Hand-over after the customer visit: robot vacuum cleaner that also mops

The customer sells floor-care machines to families in flats with hard floors, low furniture and short-pile rugs. They want a round household robot that sweeps, vacuums and wet-wipes in one pass, then finds its way back to its dock. They plan 100,000 a year. It is a middle-priced product: cost matters, but it must not feel flimsy.

What they need:

- It goes under furniture with 85 mm of clearance. The body is at most 360 mm across, soft parts that give way not counted, and can turn on the spot.
- It weighs no more than 3 kg, empty.
- It holds at least 300 ml of dust and 220 ml of water. Both are emptied or filled at the sink, without tools and without turning the robot over.
- Suction is 2,800 Pa. One charge lasts 55 minutes at full power, and the water must last as long.
- It travels at 0.25 m/s or more and crosses door sills 15 mm high.
- It must not fall down stairs, must feel its way off furniture without marking it, and must stop its wheels when lifted.
- No puddle may form when it pauses on a wooden floor.
- Hair is the main complaint about their present range. The owner must be able to clean whatever collects it by hand.
- It runs about an hour a day, and they expect 1,000 running hours. Expect dust, pet hair, splashes and sunlight on the floor.

It must charge overnight on the dock they already stock, which gives 19 V and 0.6 A through two upward-facing contacts 64 mm apart.

It has to pass the household safety standard for vacuum cleaners, IEC 60335-2-2.

Processes and suppliers are open.

The designer's answer:

**What 85 mm of height leaves**

I aim for a body 75 mm high and 320 mm in diameter. The weight budget is 2.62 kg, or 25.7 N. Three loads matter: steady driving with a wet cloth dragging, a wheel climbing a 15 mm sill, and all drives running at once on the battery.

The height decides where the dust goes. A bin above the main brush would be the shortest air path, but the brush chamber's roof is at 41 mm and the deck's underside at 70.6 mm. That leaves under 30 mm, while dust with a filter over it takes 54 mm. So the bin slides in from the back, from z 16 to 70, with the brush just ahead of it. The water lies round the dust space in the same tub, and one trip to the sink serves both.

The two driven wheels stand 226 mm apart, 12 mm behind the body's centre, so the robot turns almost within its own circle. A caster carries the nose. The 200 g battery sits 92 mm ahead of the wheels and roughly balances a full tank behind them.

**Battery and air**

At full power I allow 40 W, of which the fan takes 25 W. Fifty-five minutes then needs 37 Wh. Three 2.6 Ah cells give 10.8 × 2.6 = 28 Wh, or 42 minutes. Four give 14.4 × 2.6 = 37.4 Wh, or 56 minutes, which leaves almost no reserve, and an aged pack would fall short. A bigger pack would cost mass and space, so I take four dearer cells of the same size with 3.5 Ah: 14.4 × 3.5 = 50.4 Wh, or 76 minutes.

The fan is a bought brushless blower, 66 mm in diameter, rated 2,800 Pa at 20,000 rpm. I don't trust motor brushes at that speed for 1,000 hours. Air enters the bin through a throat 86 × 12.5 mm, passes a mesh, a sponge and pleated paper, and leaves through six slots in the left flank. A rubber flap shuts the inlet when the fan stops, so dust stays in as the bin comes out.

**Wheels that drop, and sills**

Each wheel hangs on an arm 55.8 mm long that swings down 26°, which is 24.5 mm of drop. A motor on the wheel's axis would be the simple choice. But it is 31 mm long, and starting from the well's wall at x 103.5 it would reach x 72.5, inside the brush chamber, which needs 78. I put it on the arm's pivot instead, where there is room ahead of the chamber and its leads hardly move. Three gear stages of 13 and 49 teeth give 53.5 to 1.

The wheel turns at 85 rpm, which on a 33 mm radius is 0.29 m/s. Rated torque is 0.1 N m, or 3 N at each tyre. At a 15 mm sill the tyre meets the edge 27.7 mm ahead of its axle. If the wheels carried the whole weight, each would need 12.9 N × 27.7 mm = 0.36 N m, or 0.39 N m with a full tank. The motor gives 0.45 N m at its current limit.

A 10 N spring pulls a horn 27 mm above the pivot, which gives 10 × 27 / 55.8 = 4.8 N at the tyre. I estimate at least 8 N on each tyre, so the arm stays on its stop and the body keeps its height. Near the end of the drop the horn presses a switch that stops the wheels.

The bumper's foot is 21 mm up, and behind it the chassis ramps down to 10 mm. The caster's cheeks are skids that carry a sill's edge from the ramp down to a few millimetres above the floor, where its roller takes over. The mop plate's square front edge hangs 7 mm below the chassis and would catch on a narrow sill. So six ribs under the chassis slope down just ahead of it, at 27°, and end 0.5 mm lower than the plate.

**Brushes and hair**

The main roller is 142 mm long, with bristles that reach 1.2 mm past the floor line. A bought motor and two spur stages (6.2 to 1) turn it at 1,300 rpm with 0.042 N m rated and 0.12 N m peak, which is 2 N and 6 N at the tips. A guard snaps on below. With it off, the roller's idle end drops and the hexagonal drive at the other end lets it tilt out. The caster pulls out by hand too. Two side brushes on bought gearmotors reach 68 mm from their shafts; 0.03 N m there is 0.44 N at the tips, enough to flick crumbs.

**Water without puddles**

A wick under the tank costs least, but it keeps wetting the cloth while the robot stands still. I use a small diaphragm pump and a drip nozzle with a check valve. At 3.3 ml a minute the pump works about a ninth of the time, and 250 ml lasts 76 minutes. The mop plate clips under the bin.

**Seeing and touching**

Four infrared modules watch for edges. The front pair looks 21 mm ahead of the caster's roller. To stop within that from 0.29 m/s takes 2.1 m/s², or 5.9 N with a full tank; the wheels give 6 N rated and more at peak, if the tyres grip. The distance left for reaction time has to be worked out. Five more sensors look through a dark window in the bumper. The bumper yields 4 mm, and its guide pins run in kite-shaped windows, so a knock from the side also reaches a switch. A rubber strip stands 1.3 mm proud and takes the contact.

**Making 100,000 a year**

At this volume the body is injection-moulded PC-ABS with 2.5 mm walls and 0.6° of draft. The shell needs one slide for the vents, the bumper one for its window. Gear cases are glass-filled nylon, to hold their centres. The gears alternate acetal and nylon, so like never runs on like. The bin is smoky ABS, welded, so the water level shows. Axles are headed from wire, contacts stamped from brass, seals cut from foam. Motors, blower, pump, battery, switches, bushes and screws are bought.

Wires run over the chassis in moulded forks, with slack at the wheel pivots, to keyed sockets round the main board's edge. No plug fits a socket of another voltage.

Wheel arms and roller unit are built and greased as modules. Nearly everything then drops into the chassis from above: drives, fan, ducts, sensors, board. The shell goes on with six screws from below, then key and top plate; the bumper slides on from the front. Battery, caster, guard and side brushes come last, from underneath, so the owner or a repairer reaches them without opening the shell.

**Check against the brief**

- Height: met, 75.3 mm over the key's rim.
- Width: met, 324 mm from the rubber strip to the mop cloth's rear edge. Turning on the spot, the nose sweeps a circle of about 350 mm, since the wheels sit behind the centre.
- Mass: met on budget, 2.62 kg; to be weighed.
- Dust and water: met by calculation, about 340 ml and 250 ml; the water volume is an estimate to be tested.
- Emptying at the sink: met; the bin pulls out to the rear.
- Suction: missed. The blower is rated 2,800 Pa, so any loss in filters and seals leaves less. That loss has to be measured, and the blower must be rated higher by that much, at some cost in running time.
- Running time: met by calculation, 76 minutes at the pack's nominal capacity; to be tested, since cells drained within the hour give a little less. A full run needs 73% of the 50.4 Wh; 1,000 hours at 40 W are about 800 full charges, and such cells are usually rated for 300 to 500, so the pack needs longer-lived ones or a replacement that the customer agrees to.
- Water for the run: met by calculation; 55 minutes at 3.3 ml take 182 ml.
- Speed: 0.29 m/s at the rated 6 N; not shown until the wet cloth's drag is measured.
- Sills: to be tested. Torque is enough, but to climb from rest the tyre needs a friction coefficient of 27.7 / 18 = 1.5 at the edge, so its grooves must hook on or the robot must arrive with some speed. Above roughly 4.5 N of drive force a wheel arm starts to jack the body up, and near full drop it would trip the switch that stops the wheels. How far it swings at a sill has to be worked out, and the pivot lowered if need be. The ribs ahead of the mop plate cover only its middle 146 mm, so a sill crossed askew may still catch the plate's corners, or the cloth's soft edge below them; the plate's front edge must slope there too.
- Stairs, furniture marks, lifting: to be tested. No sensor looks down behind the wheels, so the robot may back up only over floor it has just crossed. Glare that saturates a floor sensor reads as an edge, so the robot may refuse a sunny patch. Against that, their lenses are dyed to pass only infrared, and the controller pulses the lamps and subtracts what each sensor sees between pulses. Both are to be tried in full sun. The lift switches act only near full drop.
- Puddles: to be tested at the check valve.
- Hair: met for the main roller, which comes out by hand; the side brushes' pull-off force is to be tested. Missed for the caster, which comes out whole but whose roller's axle must be made to pull out by hand, and for the wheels: they are pressed on, and hair that gets through the 1 mm gap beside them has to be picked out. The wheels must come off their axles by hand; room to draw them off beside the roller's gearbox has to be worked out. The brush chamber does not float, so uneven floors and rugs change the bristles' bite.
- Rugs: open. The wet cloth can't lift off them; it must, or the customer must say whether owners may unclip the mop plate first.
- Splashes: not shown. The gap round the key opens onto the main board and needs a seal or drain.
- 1,000 hours: to be tested. The brushed wheel, roller and side-brush motors are the doubt, and so is the battery. The motors' makers must vouch for that life, or brushless ones replace them.
- Dock: charging overnight is met; pads 64 mm apart, and 3.5 Ah at 0.5 A takes seven hours, plus the final taper. Finding the way back to it is to be tested.
- IEC 60335-2-2: to be tested. The battery pocket's walls belong to the chassis, so a V0 grade for the battery cover alone would leave them out. The whole chassis is moulded in a V0 grade too, which costs more. That is the point I would test first.
- Cost: not costed; parts and moulds must be before release. Whether 2.5 mm walls feel sturdy is to be tried on samples.

The model below still lacks the changes that I ask for here, first of all the stronger blower and wheels that come off by hand. They must be in it before release.

design.py (build123d, millimetres) builds the pieces and their assembly, and ends with product, the parts list, where each made piece names the folder of its shop programs. Its other words: bodies: what moves as one, the first standing still; joins: how the copies of a body hold; joints: a tree, each at 0 in the pose drawn; stops: copies that meet at the end of a range; couples: gears, screws, belts and cables; followers: pushed along until they touch; rolls: how it runs on the floor; springs: their two ends; cables: drawn only; order: each copy with the way it comes from, and how far; show: about six seconds of the product at work; along: threaded on before the wire is fixed; bends: pressed aside as the other moves; limbs: a latch, tab or flap that bends as part of its piece; yearly: how many are made in a year; spec: the ratings, loads, sizes and flows of such a product; drives: what moves each axis. Part 1 of 4:

FILE: design.py
"""Slim round robot that sweeps, vacuums and mops. The nose points to -y, the robot's left is +x."""

import math

from build123d import *


SIDES, HANDS = (1, -1), ("left", "right")
WALL = 2.5  # chassis, shell and bumper
THIN = 2  # ducts, housings and the bin
DRAFT = 0.6
PILOT = {2.9: 2.3, 2.2: 1.75, 2: 1.6}  # cored holes for the thread-forming screws
CLEAR = {2.9: 3.2, 2.2: 2.5}

# Skin
HEIGHT = 75
FOOT_R, FOOT_Z = 160, 21
SHOULDER_R, SHOULDER_Z = 157.3, 73.2
RIM_R = (152.7, 156)
PLATE_R, PLATE_BEVEL = 148, 1.5
DECK_Z = (70.6, 73)
GAP_Y, GAP_W, GAP_LEAN = 3.5, 7.5, 20  # between the bumper's ends and the flanks
VENT_COUNT, VENT_PITCH, VENT_H, VENT_TOP = 6, 6, 2.8, 66.5
VENT_Y = (29, 92)
KEY_Y, KEY_W, KEY_R, BEZEL_W = -82.5, 35, 13.5, 1.6
KEY_PIVOT_Z, KEY_STEM, KEY_ROCK, KEY_STUB = 70.5, 7, 4.4, 2.5
LIGHT_BAR = (20, 1.2)

# Bumper
BUMPER_AHEAD, BUMPER_TRAVEL = 2, 4
BUMPER_ASIDE = (2, 2.5)  # how far a knock on a flank moves it across and back
WINDOW_Z, WINDOW_END, WINDOW_T = (39, 63.7), -5, 1.4
WINDOW_PORTS = ((-63, -55.5), (-49, -23), (-17, 17), (23, 49), (55.5, 63))  # degrees from the nose
RUB_Z, RUB_END, RUB_T = (28, 34.7), 1, 1.3
BUMPER_BOSS_R, BUMPER_BOSS_ANGLES = 147.5, (20, 53)
BUMPER_BOSS_Z, BUMPER_RIB_R = (28.1, 36), 152.3
STRIP_Z, SPIGOT_D = (23, 25), 5
LEAF_Y, LEAF_Z, LEAF_T = -151.2, (28.5, 38.5), 0.3
LEAF_RUNS = (7, (4, 3), 31, (-25, 3), 3)  # from the middle: lengths and (angle, radius)
LEAF_SCREW, LEAF_TAB_W, LEAF_TAB_R = (0, -146.5), 12, 1.2

# Chassis
FLOOR_Z = 10
FLOOR_TOP = FLOOR_Z + WALL
RAMP_R, WING_R, WING_Y = (130, 141), (145, 156.8), 30
LIP_R, LIP_Z = 154.5, (25.3, 27.8)
COLUMNS = ((120, 89), (66, -44), (80, -111.5))  # carry the shell
COLUMN_D, COLUMN_TOP, COLUMN_CUP = 10, 60, 2
RIB_T, RIB_TOP = 1.4, 20
FLOOR_RIBS = [((-1, -53), (103, -53)), ((-1, -33), (103, -33)), ((66, -53), (66, -33)), ((30, -53), (30, -33)), ((88, -53), (88, -33))]
LEFT_RIBS = [((30, -53), (30, -67)), ((66, -53), (66, -108)), ((26, -67), (66, -67)), ((11.5, -107.5), (66, -107.5))]
PAD_AT, PAD_W, PAD_T, PAD_TAB = (32, -115), 14, 0.5, (2.8, 9)  # the tabs take push-on receptacles 2.8 x 0.5, IEC 61210
PAD_SLOT_X, PAD_SLOT_W = PAD_W / 2 + 0.45, 1.2
PAD_FLAT = PAD_SLOT_X - PAD_SLOT_W / 2  # a tab's bend begins at the edge of its slot
CLIFFS = ((27, -133.5, 11.5), (116, -66.5, 180))  # x, y and turn; the front pair leads the caster's roller by 21, the outer pair the wheels by 78
CLIFF_SIZE, CLIFF_Z, CLIFF_LENS = (14, 7), (21, 31, 32.5), (4.3, 1.2)  # the holder's tip, the chassis' rim and the board's seat
SEAT_DEPTH, REED_SIZE, BLOCK_SIZE = 0.8, (14, 4), (14, 8)  # pockets in the floor for the reed switch and the contact block
SPEAKER_AT, SPEAKER_D, SPEAKER_Z = (40, -89), 28, 14.5
MAIN_SWITCH_AT, MAIN_SWITCH_CUT = (-42, -44), (13.5, 8.5)
RESET_AT = (-48, -110.5)

# Battery, four 18650 cells
PACK = (70, 37, 37)
POCKET_X, POCKET_Y, POCKET_TOP = (-73, -2), (-100, -61), 50
HATCH_X, HATCH_Y, HATCH_TOP = (-83, 25), (-102, -59), 13.6
HATCH_SCREWS = ((-79, -95), (-79, -66), (18, -96.8), (18, -66.7))
PLUG_BAY, PLUG_BAY_TOP, LEAD_BAY_X = ((-4, 22), (-93, -70.5)), 29, 5  # the lead rises beside the pack, which hangs clear of the chassis while it is plugged in
PACK_SOCKET_AT, PACK_SOCKET, PACK_PITCH = (12.5, -84.5), (8, 14), 3.96

# Boards
BOARD_R, BOARD_X, BOARD_Y, BOARD_Z, BOARD_T = 130, 70, -68, 57, 1.6
BOARD_SCREWS, BOARD_POST = ((59, -97.5), (14, -73)), (12, -119)
EYES = {"nose": (136, 0), "left": (142, 27), "right": (142, -27), "left flank": (144, 57.8), "right flank": (144, -57.8)}  # infrared boards: radius, degrees from the nose
EYE_HALF, EYE_Z, SMALL_BOARD_T = ((8, -6), (11, -5), (11, 8.5)), 46, 1
EYE_SCREW, EYE_PEG, EYE_LAMP, HOOD_END = (0, -2), (4.2, -4), (4.4, -1.5), -9
CLIFF_BOARD, CLIFF_SCREW, CLIFF_PEG, CLIFF_EYES = ((-10.5, 10.5), (-3.6, 8.4)), (7.5, 5.4), (8.3, -0.8), 3.2
EYE_LEAD, CLIFF_LEAD = (-5, 4.7), (0, 4.8)  # their sockets
REAR_SOCKETS = {"left wheel": 60.5, "bin": 46, "fan": 24.5, "pump": -22.4, "battery": -33.6, "roller": -46.5, "right wheel": -60.5}  # x
SIDE_SOCKETS = {"drop": -81, "brush": -88.5, "outer cliff": -104}  # y, on both sides
FRONT_SOCKETS = {"flank eye": 27.6, "eye": 22.5, "bump": 18.3, "inner cliff": 14.3}  # degrees from the nose, on both sides
ODD_SOCKETS = {"nose eye": -4.2, "dock": -9.3}  # degrees from the nose
FLANK_SOCKET_Y = -95.6  # speaker on the left, main switch on the right

# Wheel modules
MODULE, BACKLASH = 0.6, 0.12
PINION_TEETH, WHEEL_TEETH, SHIFT = 13, 49, 0.3
STAGE = MODULE * (PINION_TEETH + WHEEL_TEETH) / 2
ARM_L = 3 * STAGE
ARM_X, PIVOT_Y, WHEEL_R, WHEEL_W = 121.5, -44, 33, 15
AXLE_Y, HUB_R, TYRE_LUGS = PIVOT_Y + ARM_L, 29, 28
WHEEL_DROP = 26  # degrees of the arm
ARM_OUTLINE = ((0, 0, 15.2), (STAGE, 0, 18), (ARM_L, 0, 18), (STAGE, 0, 18))
ARM_FLOOR, ARM_SEAM, ARM_TOP = 1.8, 13.6, 15.4
ARM_SCREWS = [(u, s * v) for u, v in ((5, 14.6), (2.5 * STAGE, 16.2)) for s in SIDES]
GEAR_LEVELS, PIN_FEET, PIN_L, CLUSTER_W = (2.2, 5.7, 9.1), (-1.5, 1.1), 14, 7.4
SLEEVE_D, TRUNNION_D, AXLE_D = 27.8, 8, 4.95
WHEEL_SEAT_D, GEAR_SEAT_D, AXLE_COLLAR_D = 4, 5.3, 6.4  # the wheel's knurl passes through the bush
AXLE_GEAR_W, AXLE_GEAR_HUB, WHEEL_HUB = 4, 3.6, (3, 11)
AXLE_BUSH, BUSH_LEVELS = (8, 5, 4), (-2.2, 12.9)
HORN_H, HORN_FRONT, HORN_TIP, HORN_STOP_Y = 27, 4.2, (3.5, 30), PIVOT_Y + 15.66
SPRING_X, SPRING_POST_Y, SPRING_D = 130, 38, 7
WELL_X, WELL_Y = (103.5, 139.7), (-60, 47)
HOUSING_ROOF, DROP_FORK = 52.3, (118, -56)
HOUSING_SCREWS = ((131, -66.5), (146, 10), (112, 53.5))
WHEEL_MOTOR = dict(d=24.4, length=31, shaft=2, reach=6.5, boss=(6.4, 1.5), screws=8.5, thread=2)

# Caster
CASTER_Y, CASTER_TRAIL, CASTER_R, CASTER_W = -119, 6.5, 8, 13.6
CASTER_WELL_R, CASTER_ROOF, SOCKET_TOP = 15.4, 29, 43
CUP_R, CUP_Z = 14.4, 14.5  # the cup stays behind the ramp under the nose
STEM_D, STEM_Z = 4, 19.3

# Roller unit
ROLLER_Y, ROLLER_Z, ROLLER_L, CORE_D = 3, 18.5, 142, 17
TUFT_ROWS, TUFTS, TUFT_PITCH, TUFT_TWIST, TUFT_D, TUFT_DEPTH = 4, 18, 7.2, 3.5, 2.5, 2
TUFT_BITE, BAR_STATION = 1.2, 3.5  # how far the floor bends the bristles; where the guard's bars cross them
CHAMBER_R, CHAMBER_X = 20.5, 78
CHAMBER_TOP = ROLLER_Z + CHAMBER_R + THIN
CHAMBER_SCREWS = ((-24, -25), (54, -25), (84, 24), (-84, 24))
BLOCK_X, BLOCK_W = (76.3, 84.3), 13.6
THROAT_X, THROAT_Z, MOUTH_Y = 43, (26, 38.5), 30
ROLLER_TEETH = (15, 61, 19, 29)  # motor pinion, cluster wheel and pinion, output
CLUSTER_U = MODULE * (ROLLER_TEETH[2] + ROLLER_TEETH[3]) / 2
MOTOR_U = CLUSTER_U + MODULE * (ROLLER_TEETH[0] + ROLLER_TEETH[1]) / 2
GEARBOX_X, GEARBOX_LEAN, GEARBOX_SEAM = 78.2, 30, 12.3
GEARBOX_OUTLINE = ((0, 0, 12), (CLUSTER_U, 0, 21.6), (MOTOR_U, 0, 13.3), (CLUSTER_U, 0, 21.6))
GEARBOX_SCREWS = ((32, 14.8), (32, -14.8), (-1.5, 15.5))
GEARBOX_MOUNTS = ((20.2, 14.2), (20.2, -14.2))
ROLLER_MOTOR = dict(d=27.7, length=37.8, shaft=2.3, reach=10.8, boss=(10, 2), screws=8, thread=2.5)
MOTOR_SEAT = 2.4  # under the screws, which may enter the can by 3 at most
GUARD_Z, GUARD_BARS = 8, BAR_STATION * TUFT_PITCH
BAR_W, BAR_GAP = 2, 0.6  # the bars are hollowed to clear the roller's core
GUARD_HOOK_X = ((61, 69), (-58, -50))  # staggered, so that the guard goes in one way only
CHAMBER_FORKS = ((-50, 12), (54, 19))

# Side brushes
BRUSH_AT, BRUSH_REACH, BRUSH_START = (94, -88), 68, (10, 55)
BRUSH_TUFT, BRUSH_APEX, BRUSH_DROOP = (4.5, 1.8), 7, 7.5
BRUSH_ROOT, BRUSH_LIFT = 20, 2.8  # where a tuft leaves its hub, and how far the floor bends its tip up
SIDE_MOTOR_Z, SIDE_EAR, SIDE_EAR_Z, SIDE_CUP_TOP = 28.2, 21, 34, 30

# Air path
FAN_AT, FAN_R, FAN_Z = (21, -34), 33, (43, 56)
FAN_TURN, NOZZLE_OFFSET, NOZZLE_END = 60, 20.5, 40
FAN_EAR_R, FAN_EAR_ANGLES = 40, (179, 303, 75)  # two on the chassis, one on the brush chamber
GROMMET, FAN_SEAT, FAN_SPIGOT_TOP = (4.8, 7, 10, 5.6), 41.2, 46.5  # bore, groove, flange and height
DUCT_Z, OUTLET_X, OUTLET_Z = (57, 70.2), 38, (59, 68.2)
DUCT_SCREWS = ((47, 12), (-31, 6))
GASKET_T, GASKET_W = 3, 4

# Bin and tank
BIN_HALF = ((73, 32), (96, 57), (112, 112), (112, 170))
BIN_Z, TANK_Z, BIN_TOP, BIN_TRAVEL, BAY_X = 16, (48, 50), 70, 225, 112.6
DUST_HALF = ((72.5, 33), (60.5, 122.5))  # the wall between 340 ml of dust and 250 ml of water
DUST_MOUTH = ((55, 40), (65, 53), (56, 120))
LID_HALF, LID_Z = ((61.8, 32), (61.8, 43), (73, 51), (63, 126)), (51, 68.2)
HINGE_Y, HINGE_Z, HINGE_X, LID_OPEN = 35.5, 64, (62.2, 66.2), 213.5
LID_STOP = ((61.2, HINGE_X[1]), (43, 46.5))
FILTER_SIZE, FILTER_Y, FILTER_Z = (96, 54), 88, (53, 53.5, 56.5, 64.5)  # mesh, sponge, pleats, top
FILTER_GAP, FILTER_SEAL = 2, (3, 58, 3)  # the seal's width, foot and height
COVER_PEG, COVER_HOOK, COVER_HOOK_L = (58, 75), (71.7, 77), 12
COVER_BARB = (1.2, 0.35)  # reach and ramp: 1 of grip on a face of 69 degrees
MAGNET_AT, MAGNET, REED_Y = (46, 36.5), (10, 3, 2), 29  # the magnet lies parallel to the reed and gives it 8 mT
PLUG_AT, PLUG_D = (86, 88), 16
LATCH_W, LATCH_Y, LATCH_Z, LATCH_TRAVEL = 29, (135.5, 139.5, 143, 157), (53.7, 66.8), 3.5
LATCH_LEGS, LATCH_LEG_END, LATCH_WELL_Z = (4, 6.2), 153.5, 36.2  # with the cover's slot they guide it over 29
LATCH_SPRING_AT = (0, (LATCH_Y[2] + LATCH_LEG_END) / 2)
LATCH_SCREW, LATCH_COVER_Z = (21, 141), (67, 69.5)
GRIP_X, GRIP_Y, GRIP_Z = 25, 147, 32  # finger recess under the latch
RAIL_X, RAIL_RAMP, RAIL_FLARE = 86, (80, 93), 3
PUMP_X, PUMP_Y, PUMP_TOP = (-86, -72), (76, 110), 29
PUMP_SCREWS = [(sum(PUMP_X) / 2, y) for y in (71.5, 114.5)]
SUCTION_AT, DRIP_AT, HOSE_Z, HOSE_D = (-22, 135), (0, 100), 10, (4, 2)
NOZZLE_Y, NOZZLE_X = (2, 11), (6.8, 12)  # on the pump
CONTACT_X, CONTACT_SIZE, CONTACT_Y, CONTACT_T = (-64, -56), (5, 22), 45, 0.3
BAFFLE_Y, BAFFLE_SIZE = 62, (96, 18, 1.6)
FLAP_X, FLAP_Z, FLAP_T, FLAP_OPEN = 46, (23.5, 41, 47), 0.5, 65  # lower edge, fold and top

# Mop
MOP_X, MOP_Y, MOP_Z, CLOTH_PROUD = 133, 49, (3, 5), 1.5
MOP_WINDOW, MOP_WALL_END = (39, 75), 128
MOP_ARM_T, MOP_BARBS = 2.8, (1.1, 0.8)
MOP_HOOKS = ((46, 145), (78.5, 63.5))  # middle and rear face of the sprung and the plain hooks
SKID_X, SKID_Y, SKID_Z = (24, 48, 72), (33, 46), 2.5  # ribs under the chassis, between the roller's guard and the mop plate

# Microswitch, 13 x 6 case with a plain lever
SWITCH_PEGS, PEG_D, SWITCH_T, SWITCH_HINGE = 6.5, 2, 5.8, (-5.4, 5.3)
SWITCH_LIFT, SWITCH_STROKE = 12.5, 10.5
SWITCH_TIP = 6.3  # of the pressed lever, from the pegs
DROP_SWITCH_X, BUMP_SWITCH_ANGLE, BUMP_SWITCH_Z = 141.3, 36, LIP_Z[1] + 2

ADD, CUT, KEEP, ASIDE = Mode.ADD, Mode.SUBTRACT, Mode.INTERSECT, Mode.PRIVATE


def sin(angle):
    return math.sin(math.radians(angle))


def cos(angle):
    return math.cos(math.radians(angle))


def tan(angle):
    return math.tan(math.radians(angle))


def skin_r(z):
    """Radius of the leaning outer wall at a height."""
    return FOOT_R - (FOOT_R - SHOULDER_R) * (z - FOOT_Z) / (SHOULDER_Z - FOOT_Z)


def rect(xs, ys):
    return [(xs[0], ys[0]), (xs[1], ys[0]), (xs[1], ys[1]), (xs[0], ys[1])]


def around(at, size):
    return rect((at[0] - size[0] / 2, at[0] + size[0] / 2), (at[1] - size[1] / 2, at[1] + size[1] / 2))


def on_side(side, points):
    return [(side * p[0], *p[1:]) for p in points]


def both(*points):
    return on_side(1, points) + on_side(-1, points)


def pairs(*shapes):
    return [on_side(side, shape) for shape in shapes for side in SIDES]


def whole(half):
    """A symmetric outline from its left half."""
    return [*half, *on_side(-1, half)[::-1]]


def polar(r, angle, centre=(0, 0)):
    return centre[0] + r * cos(angle), centre[1] + r * sin(angle)


def outline(shape, r=0, grow=0):
    """A face from corners (x, y), rounded by r, or drawn taut round circles (x, y, radius); grow moves its edge outward."""
    if sum(a[0] * b[1] - a[1] * b[0] for a, b in zip(shape, [*shape[1:], shape[0]])) < -1e-9:
        shape = shape[::-1]
    spots, count = [Vector(*p[:2]) for p in shape], len(shape)
    right = lambda way: Vector(way.Y, -way.X)
    radii = [p[2] for p in shape] if len(shape[0]) == 3 else None
    if radii is None:
        ways = [(spots[(k + 1) % count] - spots[k]).normalized() for k in range(count)]
        mitres = [(right(ways[k - 1]) + right(ways[k])) / (1 + ways[k - 1].dot(ways[k])) for k in range(count)]
        if not r:
            return Face(Wire.make_polygon([p + m * grow for p, m in zip(spots, mitres)]))
        radii = [math.copysign(r, ways[k - 1].cross(ways[k]).Z) for k in range(count)]
        spots = [p - m * q for p, m, q in zip(spots, mitres, radii)]
    normals = []
    for k in range(count):
        span = spots[(k + 1) % count] - spots[k]
        lean = (radii[k] - radii[(k + 1) % count]) / span.length
        normals.append(span.normalized() * lean + right(span.normalized()) * math.sqrt(1 - lean * lean))
    edges = []
    for k in range(count):
        after, reach = (k + 1) % count, radii[k] + grow
        start, end = spots[k] + normals[k - 1] * reach, spots[k] + normals[k] * reach
        edges.append(Edge.make_tangent_arc(start, -right(normals[k - 1]), end))
        edges.append(Edge.make_line(end, spots[after] + normals[k] * (radii[after] + grow)))
    return Face(Wire(edges))


def prisms(shapes, z0, z1, r=0, grow=0, draft=DRAFT, mode=ADD, on=Plane.XY):
    """Outlines at z0, drawn in by the draft on their way to z1."""
    high = abs(z1 - z0)
    if draft < 0:
        z0, z1, grow, draft = z1, z0, grow - high * tan(draft), -draft
    way = math.copysign(1, z1 - z0)
    seat = Plane(on.offset(z0).origin, on.x_dir, on.z_dir * way)
    sketches = [outline([(x, way * y, *more) for x, y, *more in shape], r, grow) for shape in shapes]
    solids = [seat * extrude(sketch, high, dir=(0, 0, 1), taper=draft, mode=ASIDE).solid() for sketch in sketches]
    return solids if mode == ASIDE else add(solids, mode=mode)


def prism(shape, *sizes, **more):
    return prisms([shape], *sizes, **more)


def posts(spots, d, z0, z1, draft=DRAFT, mode=ADD, on=Plane.XY):
    """Round posts or holes, d across at z0, drawn in by the draft on their way to z1."""
    high, end = abs(z1 - z0), d / 2 - abs(z1 - z0) * tan(draft)
    seats = [Plane(on.from_local_coords((*p[:2], z0)), on.x_dir, on.z_dir * math.copysign(1, z1 - z0)) for p in spots]
    solids = [Solid.make_cone(d / 2, end, high, seat) if draft else Solid.make_cylinder(d / 2, high, seat) for seat in seats]
    return solids if mode == ASIDE else add(solids, mode=mode)


def holes(spots, d, z0, z1, draft=0, on=Plane.XY):
    posts(spots, d, z0, z1, draft, CUT, on)


def bores(spots, d, mouth, floor, draft=0.55, mode=CUT):
    """Upright cored holes with a lead-in of 0.3 at the mouth."""
    lead = mouth + math.copysign(0.3, floor - mouth)
    profile = [(0, mouth), (d / 2 + 0.3, mouth), (d / 2, lead), (d / 2 - abs(floor - lead) * tan(draft), floor), (0, floor)]
    add([turned(profile, at, mode=ASIDE) for at in spots], mode=mode)


def turned(profile, at=(0, 0), sweep=(0, 360), mode=ADD):
    """A profile of (radius, z) turned about an upright axis; the sweep is counted from the nose."""
    seat = Plane((*at, 0), (sin(sweep[0] + 180 * (sweep[1] == 360)), -cos(sweep[0] + 180 * (sweep[1] == 360)), 0))
    section = Face(Wire.make_polygon([seat.from_local_coords((r, 0, z)) for r, z in profile]))
    return revolve(section, Axis((*at, 0), (0, 0, 1)), sweep[1] - sweep[0], mode=mode)


def skin(z0, z1, inset=0, at=(0, 0), mode=ADD):
    """All that lies within the outer wall, or an inset from it."""
    return turned([(0, z0), (skin_r(z0) - inset, z0), (skin_r(z1) - inset, z1), (0, z1)], at, mode=mode)


def band(runs, t):
    """The edge view of a bent strip that starts along +x: lengths, and bends (angle, inner radius)."""
    sides = []
    for lift in (0, t):
        at, heading, edges = Vector(0, lift), 0, []
        for run in runs:
            way = Vector(cos(heading), sin(heading))
            if isinstance(run, tuple):
                angle, r = run[0], run[1] + (t - lift if run[0] > 0 else lift)
                to = at + Vector(cos(heading + angle / 2), sin(heading + angle / 2)) * 2 * r * sin(abs(angle) / 2)
                edges.append(Edge.make_tangent_arc(at, way, to))
                heading += angle
            else:
                edges.append(Edge.make_line(at, to := at + way * run))
            at = to
        sides.append(edges)
    ends = [Edge.make_line(sides[0][k] @ u, sides[1][k] @ u) for k, u in ((0, 0), (-1, 1))]
    return Face(Wire([*sides[0], ends[1], *sides[1][::-1], ends[0]]))


def teeth(count, z0, z1, shift=0):
    """Involute spur teeth of 20 degrees, the first on +x."""
    pitch = MODULE * count / 2
    base, tip, root = pitch * cos(20), pitch + MODULE * (1 + shift), pitch - MODULE * (1.25 - shift)
    involute = lambda r: math.degrees(math.tan(a := math.acos(min(base / r, 1))) - a)
    half = lambda r: math.degrees((MODULE * (math.pi / 2 + 2 * shift * tan(20)) - BACKLASH / 2) / (2 * pitch)) + involute(pitch) - involute(r)
    low = root if base < root + 0.3 else base
    edges = []
    for k in range(count):
        spot = lambda r, side, n=k: polar(r, 360 * n / count + side * half(r))
        for side in SIDES:
            edges.append(Edge.make_three_point_arc(spot(low, side), spot((low + tip) / 2, side), spot(tip, side)))
            if low > root:
                edges.append(Edge.make_line(spot(root, side), spot(low, side)))
        edges += [Edge.make_line(spot(tip, -1), spot(tip, 1)), Edge.make_line(spot(root, 1), spot(root, -1, k + 1))]
    extrude(Pos(0, 0, z0) * Face(Wire(edges)), z1 - z0, dir=(0, 0, 1))


def hexagon(flats):
    return [polar(flats / 2 / cos(30), 60 * k) for k in range(6)]


def gap_y(z):
    """The bumper's sloping end at a height."""
    return GAP_Y + (HEIGHT - z) * tan(GAP_LEAN)


def on_gearbox(u, v):
    """(y, z) of a spot of the roller's gearbox."""
    return ROLLER_Y - u * sin(GEARBOX_LEAN) + v * cos(GEARBOX_LEAN), ROLLER_Z + u * cos(GEARBOX_LEAN) + v * sin(GEARBOX_LEAN)


def seat(origin, x, z):
    return Plane(origin, x, z).location


def spot(place, *point):
    return [round(v, 3) for v in (place * Pos(*point)).position]


def switch_holes(place):
    """Where a microswitch's peg and its screw stand."""
    return [spot(place, s * SWITCH_PEGS / 2, 0, 0)[:2] for s in SIDES]


def wire_fork(at, turn, z0, z1):
    """Two prongs that hold a loom in its place."""
    posts([polar(s * 3, turn + 90, at) for s in SIDES], 2.6, z0, z1, 1)


ORIGIN = [(0, 0)]
SIDE_VIEW = Plane.YZ  # outlines in (y, z), drawn out along x
REAR_VIEW = Plane((0, 0, 0), (-1, 0, 0), (0, 1, 0))  # outlines in (-x, z), drawn out along y
BUMPER_AT, KEY_AT, CASTER_AT = (0, -BUMPER_AHEAD), (0, KEY_Y), (0, CASTER_Y)
BUMPER_BOSSES = both(*[polar(BUMPER_BOSS_R, a - 90, BUMPER_AT) for a in BUMPER_BOSS_ANGLES])
SIDE_EARS = both(*[(BRUSH_AT[0], BRUSH_AT[1] + s * SIDE_EAR) for s in SIDES])
FAN_EARS = [polar(FAN_EAR_R, a, FAN_AT) for a in FAN_EAR_ANGLES]
BUMP_SWITCH_R = skin_r(BUMP_SWITCH_Z + 4.5) - WALL - (BUMPER_TRAVEL - BUMPER_AHEAD) * cos(BUMP_SWITCH_ANGLE) - SWITCH_TIP - 0.1
BUMP_PLACES = [Rot(0, 0, 180 + side * BUMP_SWITCH_ANGLE) * Pos(0, BUMP_SWITCH_R, BUMP_SWITCH_Z) for side in SIDES]
DROP_Y = PIVOT_Y + HORN_TIP[0] * cos(WHEEL_DROP) + HORN_TIP[1] * sin(WHEEL_DROP) + SWITCH_TIP  # the horn presses the lever in the last 3 degrees of the drop
DROP_PLACES = [Pos(DROP_SWITCH_X, DROP_Y, HOUSING_ROOF + THIN) * Rot(0, 0, 180), Pos(-DROP_SWITCH_X, DROP_Y, HOUSING_ROOF + THIN + SWITCH_T) * Rot(180, 0, 0)]
EYE_PLACES = [Rot(0, 0, angle) * Pos(0, -r, EYE_Z) for r, angle in EYES.values()]
EYE_SCREWS = [spot(place, *EYE_SCREW, 0)[:2] for place in EYE_PLACES]
EYE_PEGS = [spot(place, -math.copysign(EYE_PEG[0], angle), EYE_PEG[1], 0)[:2] for place, (_, angle) in zip(EYE_PLACES, EYES.values())]
CLIFF_PLACES = [Pos(side * x, y) * Rot(0, 0, side * turn) for side in SIDES for x, y, turn in CLIFFS]
CLIFF_SCREWS = [spot(place, math.copysign(CLIFF_SCREW[0], place.position.X), CLIFF_SCREW[1], 0)[:2] for place in CLIFF_PLACES]
BLOCK_AT, REED_AT = (sum(CONTACT_X) / 2, CONTACT_Y - 6), (MAGNET_AT[0], REED_Y)
KEY_SQUARE = around(ORIGIN[0], (KEY_W, KEY_W))
WELL = [(WELL_X[0], WELL_Y[0]), (WELL_X[1] - 2, WELL_Y[0]), (WELL_X[1], WELL_Y[0] + 4), (WELL_X[1], WELL_Y[1]), (WELL_X[0], WELL_Y[1])]
POCKET, HATCH = rect(POCKET_X, POCKET_Y), rect(HATCH_X, HATCH_Y)
LEAN_AHEAD = [(-200, FOOT_Z - 1), (gap_y(FOOT_Z - 1), FOOT_Z - 1), (gap_y(HEIGHT + 1), HEIGHT + 1), (-200, HEIGHT + 1)]
FLANK_Y = gap_y(DECK_Z[1]) + GAP_W
SOCKETS = {  # the mouth of each socket on the main board, and the way that it faces
    **{name: (x, BOARD_Y, 90) for name, x in REAR_SOCKETS.items()},
    **{f"{hand} {name}": (side * BOARD_X, y, 90 - 90 * side) for name, y in SIDE_SOCKETS.items() for hand, side in zip(HANDS, SIDES)},
    **{f"{hand} {name}": (*polar(BOARD_R, side * a - 90), side * a - 90) for name, a in FRONT_SOCKETS.items() for hand, side in zip(HANDS, SIDES)},
    **{name: (*polar(BOARD_R, a - 90), a - 90) for name, a in ODD_SOCKETS.items()}, "speaker": (BOARD_X, FLANK_SOCKET_Y, 0), "main switch": (-BOARD_X, FLANK_SOCKET_Y, 180)}


# Body


def hull(inset, top, mode=ADD):
    """The underside of the chassis, or an inset from it: flat floor, ramp and lip in front, fuller wings behind."""
    low, knee = FLOOR_Z + inset, FOOT_Z + 0.4 * inset
    nose = [(0, low), (RAMP_R[0] - 0.4 * inset, low), (RAMP_R[1] - inset, knee)]
    if inset < WALL:
        nose += [(RAMP_R[1] + 0.1 - inset, LIP_Z[0] + inset), (LIP_R - inset, LIP_Z[0] + inset), (LIP_R - inset, top), (0, top)]
    else:
        nose += [(RAMP_R[1] + (top - knee) * tan(1) - inset, top), (0, top)]
    with BuildPart(mode=ASIDE) as body:
        turned([(0, low), (WING_R[0] - 0.4 * inset, low), (WING_R[1] - inset, knee), (WING_R[1] + (top - knee) * tan(1) - inset, top), (0, top)])
        prism(rect((-170, 170), (WING_Y + inset, 170)), FLOOR_Z - 1, top + 1, draft=-1, mode=KEEP)
        turned(nose)
    return body.part if mode == ASIDE else add(body.part, mode=mode)


def saddles(side, play=0.4):
    """The seats of a wheel arm's sleeve and trunnion, half in the chassis and half in the housing."""
    pivot = [(PIVOT_Y, WHEEL_R)]
    return (posts(pivot, SLEEVE_D + play, side * (WELL_X[0] - 4), side * (WELL_X[0] + 1), 0, ASIDE, SIDE_VIEW)
            + posts(pivot, TRUNNION_D + play, side * (WELL_X[1] - 1), side * (WELL_X[1] + 4), 0, ASIDE, SIDE_VIEW))


def bay_wall():
    """The plan of the wall that guides the bin on the left."""
    (x0, y0), (x1, y1), (x2, y2) = BIN_HALF[:3]
    return [(x0 + 0.5, y0 - 1.2), (x1 + 1.1, y1 - 0.6), (x2 - 0.6, y2 - 6), (x2 + 1.1, y2 - 6.5), (x1 + 2.7, y1 - 1.5), (x0 + 1.8, y0 - 2.4)]


def rib(start, end):
    across = (Vector(end) - Vector(start)).normalized().cross(Vector(0, 0, RIB_T / 2))
    return [tuple(Vector(at) + across * side)[:2] for at, side in ((start, 1), (end, 1), (end, -1), (start, -1))]


def roller_opening():
    reach, end = CHAMBER_R + THIN + 0.3, CHAMBER_X + 0.4
    corners = [(end, -reach), (end, -9.5), (87.5, -9.5), (87.5, 9.5), (end, 9.5), (end, reach), (-end, reach), (-end, 14), (-96, 14), (-96, -20), (-end, -20), (-end, -reach)]
    return [(x, y + ROLLER_Y) for x, y in corners]


def make_chassis():
    base = FLOOR_Z - 0.5
    tall = [(both(*HOUSING_SCREWS), WHEEL_R), (SIDE_EARS, SIDE_EAR_Z), (BOARD_SCREWS, BOARD_Z)]
    on_pocket = on_side(-1, BOARD_SCREWS)
    cliffs = [[spot(place, *at, 0)[:2] for at in around(ORIGIN[0], CLIFF_SIZE)] for place in CLIFF_PLACES]
    bump_holes, (lead_in, rail_end) = [switch_holes(place) for place in BUMP_PLACES], RAIL_RAMP
    lead_bay = rect((PLUG_BAY[0][0], LEAD_BAY_X), PLUG_BAY[1])
    with BuildPart() as chassis:
        prisms(pairs(WELL), WHEEL_R, base, grow=THIN, draft=-DRAFT)
        prisms(pairs(bay_wall()), BIN_TOP, base, draft=-DRAFT)
        with BuildPart():  # rails for the bin, ramped and flared where it comes in
            edge = [(RAIL_X + 2.3, BIN_HALF[1][1] - 2), (RAIL_X + 2.3, lead_in), (RAIL_X + 2.3 + RAIL_FLARE, rail_end)]
            prisms(pairs(edge + [(x + 2.2, y) for x, y in edge[::-1]], rect((34, 36), (34, 46))), BIN_Z - 0.2, base, draft=-1)
            ramps = [[(start, BIN_Z - 0.2), (end + 0.5, FLOOR_TOP + 0.1), (end + 0.5, BIN_Z + 1), (start, BIN_Z + 1)] for start, end in (RAIL_RAMP, (39, 46))]
            prisms(ramps, -100, 100, draft=0, mode=CUT, on=SIDE_VIEW)
        prisms(pairs(*[rect((99.5 + (y - 60) * 0.3, 160), (y, y + 1.5)) for y in (60, 74)]), LIP_Z[1] - 1, base, draft=-DRAFT)  # wing ribs
        prisms(cliffs, CLIFF_Z[1], base, r=1, grow=THIN, draft=-DRAFT)
        prisms([rib(*ends) for ends in FLOOR_RIBS + [on_side(-1, ends) for ends in FLOOR_RIBS] + LEFT_RIBS], RIB_TOP, base, draft=-DRAFT)
        prism(POCKET, POCKET_TOP + THIN, base, r=2, grow=THIN - 0.4, draft=-DRAFT)
        prism(HATCH, HATCH_TOP + THIN, base, r=3, grow=THIN, draft=-1)
        prism(rect(*PLUG_BAY), PLUG_BAY_TOP + THIN, base, r=1, grow=THIN, draft=-DRAFT)
        prism(lead_bay, POCKET_TOP + THIN, base, r=1, grow=THIN - 0.5, draft=-DRAFT)
        prism(rect((-9, 5), (POCKET_Y[0] - 4.5, POCKET_Y[0] - 1)), CASTER_ROOF + THIN, base, draft=-DRAFT)  # joins the caster's well to the pocket
        bosses = [
            (HATCH_SCREWS, 4.8, HATCH_TOP + 9.5), ([CASTER_AT], 2 * (CASTER_WELL_R + THIN), CASTER_ROOF + THIN), (both(BRUSH_AT), 16.4, 23), (both(*COLUMNS), COLUMN_D, COLUMN_TOP + COLUMN_CUP),
            (CHAMBER_SCREWS, 6, ROLLER_Z), (EYE_SCREWS[:1], 4.8, EYE_Z), (CLIFF_SCREWS, 4.8, CLIFF_Z[1]), (FAN_EARS[:2], 6.4, FAN_SEAT), ([LEAF_SCREW], 4.8, LEAF_Z[1] + LEAF_TAB_R), ([RESET_AT], 5.6, BOARD_Z - 3),
            (EYE_PEGS[:1], 2.6, EYE_Z), ([SPEAKER_AT], SPEAKER_D + 3.4, SPEAKER_Z + 2.5), *[(spots, 6.4, top) for spots, top in tall]]
        for at in both(BRUSH_AT):  # cups that centre the side gearmotors
            turned([(16.4, base), (18.4, base), (18.1, SIDE_CUP_TOP), (16.7, SIDE_CUP_TOP)], at)
        prisms(pairs([polar(17.5, 43, BRUSH_AT), (109.5, -72.8), (107.5, -71), polar(17.5, 53, BRUSH_AT), polar(17.5, 48, BRUSH_AT)]), SIDE_CUP_TOP, base, draft=-DRAFT)  # webs
        add([boss for spots, d, top in bosses for boss in posts(spots, d, top, base, -DRAFT, ASIDE)])
        hull(WALL / 2, HEIGHT, KEEP)
        with BuildPart():
            hull(0, LIP_Z[1])
            hull(WALL, HEIGHT, CUT)

        with BuildPart(mode=CUT):  # wells, pockets and openings
            prisms(pairs(WELL), WHEEL_R, base, draft=-DRAFT)
            add(saddles(1) + saddles(-1))
            prisms(pairs(rect((WELL_X[1] - 1, RAMP_R[1] + 2), (-21, 21))), LIP_Z[0], base, draft=-DRAFT)  # the wells break through the ramp
            prisms(cliffs, CLIFF_Z[1], base, r=1, grow=0.1, draft=-DRAFT)
            prisms([around(BLOCK_AT, BLOCK_SIZE), around(REED_AT, REED_SIZE)], FLOOR_TOP - SEAT_DEPTH, FLOOR_TOP + 1, grow=0.1, draft=-3)
            tabs = [around((PAD_AT[0] + s * PAD_SLOT_X, PAD_AT[1]), (PAD_SLOT_W, PAD_TAB[0] + 0.4)) for s in SIDES]
            hooks = [rect((x0 - 1, x1 + 1), (ROLLER_Y - 27, ROLLER_Y + 27)) for x0, x1 in GUARD_HOOK_X]
            prisms([*pairs(*tabs), *hooks, roller_opening(), around(MAIN_SWITCH_AT, MAIN_SWITCH_CUT)], base, FLOOR_TOP + 1, draft=0)
            across, back = BUMPER_ASIDE  # kite-shaped windows let the bumper give way to any side, and centre it again
            kite = ((0, 0.2), (across - 0.2, back), (0, BUMPER_TRAVEL - 0.2), (0.2 - across, back))
            prisms([[(x + u, y + v, SPIGOT_D / 2 + 0.2) for u, v in kite] for x, y in BUMPER_BOSSES], LIP_Z[0] - 0.1, LIP_Z[1] + 1, draft=0)
            prism(whole([(RAIL_X, 47), (RAIL_X, 94), (107.3, 94), (BAY_X, 112), (BAY_X, 170)]), base, BIN_TOP + 1, draft=-DRAFT)
            prism(HATCH, HATCH_TOP, base, r=3, grow=0.2, draft=-1)
            prism(POCKET, POCKET_TOP, HATCH_TOP, r=2, grow=-0.4, draft=-DRAFT)
            prism(rect(*PLUG_BAY), PLUG_BAY_TOP, HATCH_TOP, r=1, draft=-DRAFT)
            prism(lead_bay, POCKET_TOP, HATCH_TOP, r=1, grow=-0.5, draft=-DRAFT)
            prism(around(PACK_SOCKET_AT, PACK_SOCKET), PLUG_BAY_TOP - 1, PLUG_BAY_TOP + THIN, grow=0.1, draft=0)
            posts([RESET_AT], 2.4, BOARD_Z - 3, base, -DRAFT)  # leads a pin to the reset button
            posts([CASTER_AT], 2 * CASTER_WELL_R, CASTER_ROOF, base, -DRAFT)
            posts(both(BRUSH_AT), 12.4, 23, base, -DRAFT)
            turned([(0, FLOOR_TOP), (12.5, FLOOR_TOP), (12.5, SPEAKER_Z), (SPEAKER_D / 2 + 0.15, SPEAKER_Z), (SPEAKER_D / 2 + 0.15, SPEAKER_Z + 3), (0, SPEAKER_Z + 3)], SPEAKER_AT)
            posts([polar(5.2 * ring, 60 * k / max(ring, 1), SPEAKER_AT) for ring in range(3) for k in range(max(6 * ring, 1))], 3.2, base, FLOOR_TOP, 0)

        with BuildPart():  # what stands on the pocket, the caster's well and the lip
            posts(on_pocket, 6, BOARD_Z, POCKET_TOP + 1, -DRAFT)
            posts(EYE_SCREWS[1:], 4.8, EYE_Z, LIP_Z[0] + 1, -DRAFT)
            posts(EYE_PEGS[1:], 2.6, EYE_Z, LIP_Z[0] + 1, -DRAFT)
            prisms([rib(*ends) for ends in zip(EYE_SCREWS, EYE_PEGS)], EYE_Z - 1, LIP_Z[0] + 1, grow=-0.1, draft=-DRAFT)
            posts(EYE_PEGS, 1.5, EYE_Z, EYE_Z + SMALL_BOARD_T, 0)  # keep the infrared boards from turning
            posts(FAN_EARS[:2], GROMMET[0], FAN_SEAT, FAN_SPIGOT_TOP)
            posts(both(BOARD_POST), 3.6, BOARD_Z, CASTER_ROOF + 1, -DRAFT)
            posts([CASTER_AT], 7, SOCKET_TOP, CASTER_ROOF + 1, -DRAFT)
            posts([CASTER_AT], 8, CASTER_ROOF - 1.3, CASTER_ROOF + 1, 0)
            prisms([[(*peg, 1.5), (*hole, 2)] for peg, hole in bump_holes], LIP_Z[1], BUMP_SWITCH_Z, draft=0)
            posts([peg for peg, _ in bump_holes], PEG_D, BUMP_SWITCH_Z, BUMP_SWITCH_Z + 3, 0)

        with BuildPart():  # skids that lead a sill's edge down to the mop plate
            prisms(pairs(*[rect((x - 1, x + 1), SKID_Y) for x in SKID_X]), FLOOR_Z + 0.5, SKID_Z)
            prism([(SKID_Y[0] - 1, FLOOR_Z - 1), (SKID_Y[1], SKID_Z - 0.5), (SKID_Y[0] - 1, SKID_Z - 0.5)], -100, 100, draft=0, mode=CUT, on=SIDE_VIEW)

        with BuildPart(mode=CUT):  # the caster's socket and the screw holes; tall bosses are cored from below
            posts([CASTER_AT], STEM_D + 0.06, CASTER_ROOF - 2, SOCKET_TOP - 1.5, 0)
            posts([CASTER_AT], STEM_D - 0.6, SOCKET_TOP - 2, SOCKET_TOP, 0)  # a bead snaps into the stem's groove
            turned([(0, SOCKET_TOP - 0.8), (STEM_D / 2 - 0.3, SOCKET_TOP - 0.8), (STEM_D / 2 + 0.15, SOCKET_TOP), (0, SOCKET_TOP)], CASTER_AT)  # its ramp of 30 degrees lets go at a pull of 20 to 35 N
            prism(around(CASTER_AT, (1.2, 9)), CASTER_ROOF + THIN + 0.5, SOCKET_TOP, draft=-1)
            bores(both(*COLUMNS), 6.3, COLUMN_TOP + COLUMN_CUP, COLUMN_TOP, mode=ADD)  # cups that centre the shell's bosses
            posts(both(*COLUMNS), 6.4, COLUMN_TOP - WALL, base, -DRAFT)
            posts(both(*COLUMNS), CLEAR[2.9], COLUMN_TOP - WALL, COLUMN_TOP, 0)
            for spots, top in tall:
                posts(spots, 3.4, top - 8, base, -DRAFT)
                bores(spots, PILOT[2.9], top, top - 8, mode=ADD)
            bores(on_pocket, PILOT[2.9], BOARD_Z, POCKET_TOP + 0.9, mode=ADD)  # blind, to keep the screws from the cells
            bores(CHAMBER_SCREWS, PILOT[2.9], ROLLER_Z, FLOOR_Z + 1.5, mode=ADD)
            bores(HATCH_SCREWS, PILOT[2.2], HATCH_TOP, HATCH_TOP + 8, mode=ADD)
            bores(EYE_SCREWS, PILOT[2.2], EYE_Z, EYE_Z - 12, mode=ADD)
            bores(CLIFF_SCREWS, PILOT[2.2], CLIFF_Z[1], CLIFF_Z[1] - 9, mode=ADD)
            bores([hole for _, hole in bump_holes], PILOT[2], BUMP_SWITCH_Z, LIP_Z[0], mode=ADD)
            posts(FAN_EARS[:2], 3.4, FAN_SEAT - 2, base, -DRAFT)
            bores(FAN_EARS[:2], PILOT[2.2], FAN_SPIGOT_TOP, FAN_SEAT - 2, mode=ADD)
            bores([LEAF_SCREW], PILOT[2.2], LEAF_Z[1] + LEAF_TAB_R, LIP_Z[1], mode=ADD)
    return chassis.part


def vent_slots():
    """Side views of the exhaust slots in the left flank; their front ends slope like the bumper's."""
    levels = [VENT_TOP - k * VENT_PITCH for k in range(VENT_COUNT)]
    return [[(VENT_Y[0] + VENT_H / 2 + (VENT_TOP - z) * tan(GAP_LEAN), z, VENT_H / 2), (VENT_Y[1] - VENT_H / 2, z, VENT_H / 2)] for z in levels]


def make_upper_shell():
    low, high = DECK_Z
    with BuildPart() as shell:
        with BuildSketch(Plane.XZ):
            with BuildLine():
                Polyline((RIM_R[0], HEIGHT), (RIM_R[1], HEIGHT), (SHOULDER_R, SHOULDER_Z), (FOOT_R, FOOT_Z), (FOOT_R - WALL, FOOT_Z), (skin_r(72.3) - WALL, 72.3),
                         (RIM_R[0] + 0.4, 72.3), (RIM_R[0] - 1.6, low), (0, low), (0, high), (PLATE_R + 2, high))
                RadiusArc((PLATE_R + 2, high), (RIM_R[0], HEIGHT), -3)
            make_face()
        revolve(axis=Axis.Z)
        with BuildPart(mode=CUT):  # room for the bumper
            prism([(-200, FOOT_Z - 1), (gap_y(FOOT_Z - 1) + GAP_W, FOOT_Z - 1), (FLANK_Y, high), (FLANK_Y, HEIGHT + 1), (-200, HEIGHT + 1)], -170, 170, draft=0, on=SIDE_VIEW)
            holes(ORIGIN, 2 * PLATE_R - 0.6, 0, HEIGHT + 2)
        prism(rect((-BAY_X, BAY_X), (90, 170)), low - 0.1, FOOT_Z - 1, draft=-DRAFT, mode=CUT)  # bay for the bin
        turned(rect((PLATE_R - 2.5, RIM_R[0] - 0.4), (69.6, 71.8)), (0, BUMPER_TRAVEL - BUMPER_AHEAD), (-88, 88))  # ledge inside the bumper's rim
        turned([(146.2, 57), (147.8, 57), (148.2, 70), (145.8, 70)], sweep=(-62, 62))  # apron
        prisms(vent_slots(), 120, 170, draft=0, mode=CUT, on=SIDE_VIEW)
        posts(both(*COLUMNS), 6, COLUMN_TOP, low + 1, -DRAFT)
        bores(both(*COLUMNS), PILOT[2.9], COLUMN_TOP, low + 0.6)
        key = Plane.XY.shift_origin((*KEY_AT, 0))  # seat of the key
        prism(KEY_SQUARE, low + 1, 67.6, r=KEY_R, grow=3.4, draft=1, on=key)
        prism(KEY_SQUARE, 71.8, high, r=KEY_R, grow=2.2, draft=0, mode=CUT, on=key)
        prism(KEY_SQUARE, 67, high, r=KEY_R, grow=-0.3, draft=-DRAFT, mode=CUT, on=key)
        prism(around(ORIGIN[0], (KEY_W + 4, KEY_STUB + 0.2)), KEY_PIVOT_Z - KEY_STUB / 2 - 0.1, high, draft=0, mode=CUT, on=key)
        prism(rect((-12, 12), (LATCH_Y[1] - 3.5, LATCH_Y[2] + 0.15)), low - 1, high, draft=0, mode=CUT)  # takes the bin's catch
    return shell.part

def make_top_plate():
    with BuildPart() as plate:
        turned([(0, DECK_Z[1]), (PLATE_R, DECK_Z[1]), (PLATE_R, HEIGHT - PLATE_BEVEL + 0.1), (PLATE_R - PLATE_BEVEL, HEIGHT), (0, HEIGHT)])
        prism(around(KEY_AT, (KEY_W, KEY_W)), DECK_Z[1], HEIGHT, r=KEY_R, grow=0.1, draft=0, mode=CUT)
    return plate.part


def make_key_bezel():
    with BuildPart() as bezel:
        prism(KEY_SQUARE, 71.8, DECK_Z[1], r=KEY_R, grow=2, draft=0)  # flange under the top plate
        prism(KEY_SQUARE, DECK_Z[1], HEIGHT + 0.3, r=KEY_R, draft=0)
        chamfer(bezel.faces().sort_by(Axis.Z)[-1].edges(), 0.3)
        prism(KEY_SQUARE, 71.8, HEIGHT + 0.3, r=KEY_R, grow=-BEZEL_W, draft=-DRAFT, mode=CUT)
    return bezel.part


def make_key_cap():
    """Rocks on two stubs: its front half is start and pause, its rear half dock."""
    inset = -BEZEL_W - 0.35
    with BuildPart() as cap:
        prism(KEY_SQUARE, KEY_PIVOT_Z, HEIGHT, r=KEY_R, grow=inset)
        prism(KEY_SQUARE, KEY_PIVOT_Z, KEY_PIVOT_Z - 1.4, r=KEY_R, grow=inset)
        posts([(0, KEY_PIVOT_Z)], KEY_STUB, -KEY_W / 2 - 1.8, KEY_W / 2 + 1.8, 0, on=SIDE_VIEW)
        prism(around(ORIGIN[0], (10, KEY_W - 1.2)), KEY_PIVOT_Z - 1.4, KEY_PIVOT_Z, draft=0)  # stops under the bezel
        prism(KEY_SQUARE, HEIGHT - 1.6, KEY_PIVOT_Z - 1.6, r=KEY_R, grow=inset - 1.5, draft=-1, mode=CUT)
        posts([(0, s * KEY_STEM) for s in SIDES], 2.4, BOARD_Z + BOARD_T + 5, HEIGHT - 1, -1)
        prism(around(ORIGIN[0], LIGHT_BAR), HEIGHT - 2, HEIGHT, grow=0.03, draft=0, mode=CUT)
    return cap.part


def make_light_bar():
    with BuildPart() as bar:
        prism(whole([(3, BOARD_Z + BOARD_T + 3), (LIGHT_BAR[0] / 2, KEY_PIVOT_Z), (LIGHT_BAR[0] / 2, HEIGHT)]), -LIGHT_BAR[1] / 2, LIGHT_BAR[1] / 2, draft=0, on=REAR_VIEW)
    return bar.part


def window_view(grow=0, mode=ADD):
    """The window band as seen from the side, drawn out across the robot."""
    low, high = WINDOW_Z
    corners = [(-200, low), (WINDOW_END, low), (WINDOW_END - (high - low) * tan(GAP_LEAN + 3), high), (-200, high)]
    return prism(corners, -200, 200, r=2.5, grow=grow, draft=0, mode=mode, on=SIDE_VIEW)


def window_ports(mode):
    """Openings behind the window, through which the sensors look."""
    spans = [sorted(155 * sin(a) for a in port) for port in WINDOW_PORTS]
    return prisms([rect(span, (WINDOW_Z[0] + 3.5, WINDOW_Z[1] - 3.5)) for span in spans], -65, -170, r=2, draft=-DRAFT, mode=mode, on=REAR_VIEW)


def make_bumper():
    under = HEIGHT - WALL
    with BuildPart() as bumper:
        turned([(RIM_R[0], HEIGHT), (RIM_R[1], HEIGHT), (SHOULDER_R, SHOULDER_Z), (FOOT_R, FOOT_Z), (FOOT_R - WALL, FOOT_Z), (skin_r(under) - WALL, under), (RIM_R[0], under)], BUMPER_AT)
        prism(LEAN_AHEAD, -170, 170, draft=0, mode=KEEP, on=SIDE_VIEW)
        with BuildPart(mode=CUT):  # recess for the window
            window_view()
            skin(FOOT_Z, HEIGHT, WINDOW_T, BUMPER_AT, CUT)
        window_ports(CUT)
        low, high = BUMPER_BOSS_Z
        for angle in [s * a for s in SIDES for a in BUMPER_BOSS_ANGLES]:  # bosses on ribs
            across = Plane((*BUMPER_AT, 0), (sin(angle), -cos(angle), 0), (-cos(angle), -sin(angle), 0))
            with BuildPart():
                prism([(BUMPER_BOSS_R + 2, low), (skin_r(low) - 1.8, low), (skin_r(under) - 1.8, under), (RIM_R[0] - 0.1, under), (BUMPER_RIB_R - 0.1, high), (BUMPER_BOSS_R + 2, high)], -2, 2, draft=0, on=across)
                prism(rect((140, 165), (-0.5, 0.5)), low, under, draft=-DRAFT, mode=KEEP, on=Plane(across.origin, across.x_dir))
        posts(BUMPER_BOSSES, 6.4, low, high, -DRAFT)
        bores(BUMPER_BOSSES, PILOT[2.2], low, high)
    return bumper.part


def make_bumper_window():
    with BuildPart() as window:
        skin(FOOT_Z, HEIGHT, 0, BUMPER_AT)
        skin(FOOT_Z, HEIGHT, WINDOW_T, BUMPER_AT, CUT)
        window_view(-0.2, KEEP)
    return window.part


def make_rub_strip():
    low, high = RUB_Z
    with BuildPart() as strip:
        turned([(skin_r(low), low), (skin_r(low) + RUB_T - 0.3, low), (skin_r(low) + RUB_T, low + 0.4), (skin_r(high) + RUB_T, high - 0.4), (skin_r(high) + RUB_T - 0.4, high), (skin_r(high), high)], BUMPER_AT)
        prism([(-200, low - 1), (RUB_END, low - 1), (RUB_END - (high - low + 2) * tan(GAP_LEAN), high + 1), (-200, high + 1)], -170, 170, draft=0, mode=KEEP, on=SIDE_VIEW)
    return strip.part


def make_bumper_strip():
    """Screwed under the chassis lip; its spigots move in the lip's windows."""
    reach = BUMPER_BOSS_ANGLES[-1] + 3
    with BuildPart() as strip:
        turned(rect((BUMPER_BOSS_R - 3.2, skin_r(STRIP_Z[1]) - WALL - 0.2), STRIP_Z), BUMPER_AT, (-reach, reach))
        posts(BUMPER_BOSSES, SPIGOT_D + 0.04, STRIP_Z[1], BUMPER_BOSS_Z[0])
        holes(BUMPER_BOSSES, CLEAR[2.2], STRIP_Z[0], BUMPER_BOSS_Z[0], -DRAFT)
    return strip.part


def make_leaf_spring():
    """Lies in its flat: x along the leaf, y up, z toward the bumper."""
    high, reach = LEAF_Z[1] - LEAF_Z[0], LEAF_SCREW[1] - LEAF_Y
    with BuildPart() as leaf:
        extrude(Plane.XZ * band(LEAF_RUNS, LEAF_T), high, dir=(0, 1, 0))
        mirror(about=Plane.YZ)
        extrude(Plane.YZ.shift_origin((0, high - 1, 0)) * band((1, (-90, LEAF_TAB_R), reach - LEAF_TAB_R + 3), LEAF_T), LEAF_TAB_W / 2, both=True)
        holes([(0, -reach)], CLEAR[2.2], high, high + 3, on=REAR_VIEW)
    return leaf.part


def make_charging_pad():
    with BuildPart() as pad:
        prism(around(ORIGIN[0], (PAD_W - 2, PAD_W)), 0, PAD_T, r=1, draft=0)
        extrude(Plane.XZ * band((PAD_FLAT, (90, PAD_T), PAD_TAB[1]), PAD_T), PAD_TAB[0] / 2, both=True)
        mirror(about=Plane.YZ)
    return pad.part


def make_battery_cover():
    with BuildPart() as cover:
        prism(HATCH, HATCH_TOP, FLOOR_Z, r=3, draft=1)
        prisms([rect((POCKET_X[0] - 1, POCKET_X[1] + 1), POCKET_Y), rect(*PLUG_BAY)], HATCH_TOP, FLOOR_Z + THIN, r=1, draft=0, mode=CUT)
        holes(HATCH_SCREWS, 4.8, FLOOR_Z, FLOOR_Z + THIN)
        holes(HATCH_SCREWS, CLEAR[2.2], FLOOR_Z, HATCH_TOP)
    return cover.part


def make_cliff_holder():
    """Black, with a tunnel for the lamp and one for the sensor: light passes between them only by way of the floor."""
    tip, rim, top = CLIFF_Z
    eyes, (d, t) = both((CLIFF_EYES, 0)), CLIFF_LENS
    with BuildPart() as holder:
        prism(around(ORIGIN[0], CLIFF_SIZE), rim, tip, r=1)
        prism(rect(*CLIFF_BOARD), rim, top, r=1, draft=0)
        posts(both(CLIFF_PEG), 1.5, top, top + SMALL_BOARD_T + 0.5, 0)
        prisms([around(at, (4.8, 4.8)) for at in eyes], top, top - 5.8, mode=CUT)
        holes(eyes, 3.6, top - 5.8, tip + t, DRAFT)
        holes(eyes, d + 0.25, tip, tip + t)
        holes(both(CLIFF_SCREW), CLEAR[2.2], rim, top)
    return holder.part


def make_cliff_lens():
    """Dyed to pass only infrared."""
    return disc(*CLIFF_LENS)


def make_infrared_hood():
    """Lies on its board. Two black tunnels keep the window's glare from the sensor; their ends hook over the board's edge."""
    (x, y), edge = EYE_LAMP, EYE_HALF[0][1] - 0.1
    with BuildPart() as hood:
        prisms(pairs(rect((x - 2.4, x + 2.4), (HOOD_END, y + 2.3))), 0, 3.6)
        prisms(pairs(rect((x - 2.4, x + 2.4), (HOOD_END, edge))), 0, -SMALL_BOARD_T)
        prism(rect((-x, x), (edge, y + 2.3)), 0, 1.2, draft=0)
        prisms(pairs(rect((x - 1.3, x + 1.3), (HOOD_END - 1, y + 1.2))), -SMALL_BOARD_T, 2.5, mode=CUT)
        holes([EYE_SCREW], 4.4, 1.2, 3.6)
        holes([EYE_SCREW], CLEAR[2.2], 0, 1.2)
    return hood.part


# Wheel modules: each arm is built about its pivot, x toward the axle and z outboard


def gear_box(plan, screws, floor, seam):
    """An open case with screw bosses in its wall."""
    prism(plan, seam, 0)
    posts(screws, 4.8, seam, 0)
    with BuildPart(mode=ASIDE) as room:
        prism(plan, seam, floor, grow=-1.8)
        holes(screws, 4.6, seam, floor, -DRAFT)
    add(room.part, mode=CUT)
    bores(screws, PILOT[2.2], seam, floor)


def make_gear_case():
    gears = [(STAGE, 0), (2 * STAGE, 0)]
    with BuildPart() as case:
        gear_box(ARM_OUTLINE, ARM_SCREWS, ARM_FLOOR, ARM_SEAM)
        posts(ORIGIN, 29.8, 0, WELL_X[0] + 0.3 - ARM_X, 0.8)
        posts(ORIGIN, SLEEVE_D, WELL_X[0] + 0.3 - ARM_X, WELL_X[0] - 2.6 - ARM_X)
        holes(ORIGIN, WHEEL_MOTOR["d"] + 0.3, 0, -22, -DRAFT)
        posts([(ARM_L, 0)], 12, 0, -3.2)
        posts(gears[:1], 5, 0.5, GEAR_LEVELS[0] - 0.2, 0)
        posts(gears[1:], 5, 0.5, GEAR_LEVELS[1] - 0.2, 0)
        posts(gears[:1], 5, 0, -3.2)
        for at, foot in zip(gears, PIN_FEET):
            holes([at], 1.98, foot, ARM_SEAM)
        bores([(ARM_L, 0)], AXLE_BUSH[0] - 0.04, ARM_FLOOR, BUSH_LEVELS[0], 0)  # a shoulder keeps the bush in
        holes([(ARM_L, 0)], 5.6, -3.2, 0)
        holes(ORIGIN, WHEEL_MOTOR["boss"][0] + 0.1, 0, ARM_FLOOR)
        holes([(0, s * WHEEL_MOTOR["screws"]) for s in SIDES], 2.3, 0, ARM_FLOOR)
    return case.part


def make_left_gear_cover():
    shoulder, mouths = WELL_X[1] - 0.3 - ARM_X, [z + CLUSTER_W + 0.15 for z in GEAR_LEVELS[:2]]
    horn = [(-HORN_FRONT, 12), (9, 12), HORN_TIP, (-HORN_FRONT, HORN_TIP[1])]
    with BuildPart() as cover:
        prism(ARM_OUTLINE, ARM_SEAM, ARM_TOP, draft=0)
        posts(ARM_SCREWS, 4.8, ARM_SEAM, ARM_TOP, 0)
        prism(horn, ARM_SEAM, ARM_TOP, draft=0)
        prism([(-HORN_FRONT, 10), (1.5, 10), (1.5, 20), (HORN_TIP[0], 24), *horn[2:]], ARM_TOP, shoulder - 0.5, draft=0)  # its tip presses the drop switch
        posts([(-1, HORN_H)], 4, ARM_SEAM, 3.5)  # the spring's eye goes over this peg
        posts(ORIGIN, 12, ARM_TOP, shoulder, 0)
        posts(ORIGIN, TRUNNION_D, shoulder, shoulder + 3, 0)
        holes(ORIGIN, 4.5, ARM_SEAM, shoulder + 1, DRAFT)
        posts([(ARM_L, 0)], 12, BUSH_LEVELS[1], shoulder + 0.1, 0)
        posts([(STAGE, 0)], 5, ARM_SEAM, mouths[0])
        posts([(2 * STAGE, 0)], 5, mouths[1], ARM_TOP + 2, 0)
        wall = ARM_OUTLINE[0][2] - 1.9
        turned([(wall - 1.3, ARM_SEAM), (wall, ARM_SEAM), (wall - 0.05, ARM_SEAM - 1.5), (wall - 0.5, ARM_SEAM - 2), (wall - 1.2, ARM_SEAM - 2)], sweep=(-160, -20))  # a lip centres it in the case
        for k, (mouth, foot) in enumerate(zip(mouths, PIN_FEET), 1):
            bores([(k * STAGE, 0)], 2.06, mouth, foot + PIN_L + 0.1, 0)
        bores([(ARM_L, 0)], AXLE_BUSH[0] - 0.04, BUSH_LEVELS[1], BUSH_LEVELS[1] + AXLE_BUSH[2], 0)
        holes(ARM_SCREWS, CLEAR[2.2], ARM_SEAM, ARM_TOP)
    return cover.part


def make_right_gear_cover():
    with BuildPart() as cover:
        add(make_left_gear_cover())
        mirror(about=Plane.XZ, mode=Mode.REPLACE)
    return cover.part


def make_wheel_pinion():
    depth = WHEEL_MOTOR["reach"] - (GEAR_LEVELS[0] - 0.2)
    with BuildPart() as pinion:
        teeth(PINION_TEETH, 0, depth + 1, SHIFT)
        bores(ORIGIN, WHEEL_MOTOR["shaft"] - 0.06, 0, depth, 0)  # pressed on until the shaft meets the floor
    return pinion.part


def make_cluster_gear():
    with BuildPart() as gear:
        teeth(WHEEL_TEETH, 0, 3, -SHIFT)
        turned(rect((5, 12), (1.8, 3)), mode=CUT)
        teeth(PINION_TEETH, 3, CLUSTER_W, SHIFT)
        bores(ORIGIN, 2.15, 0, CLUSTER_W, 0)
    return gear.part
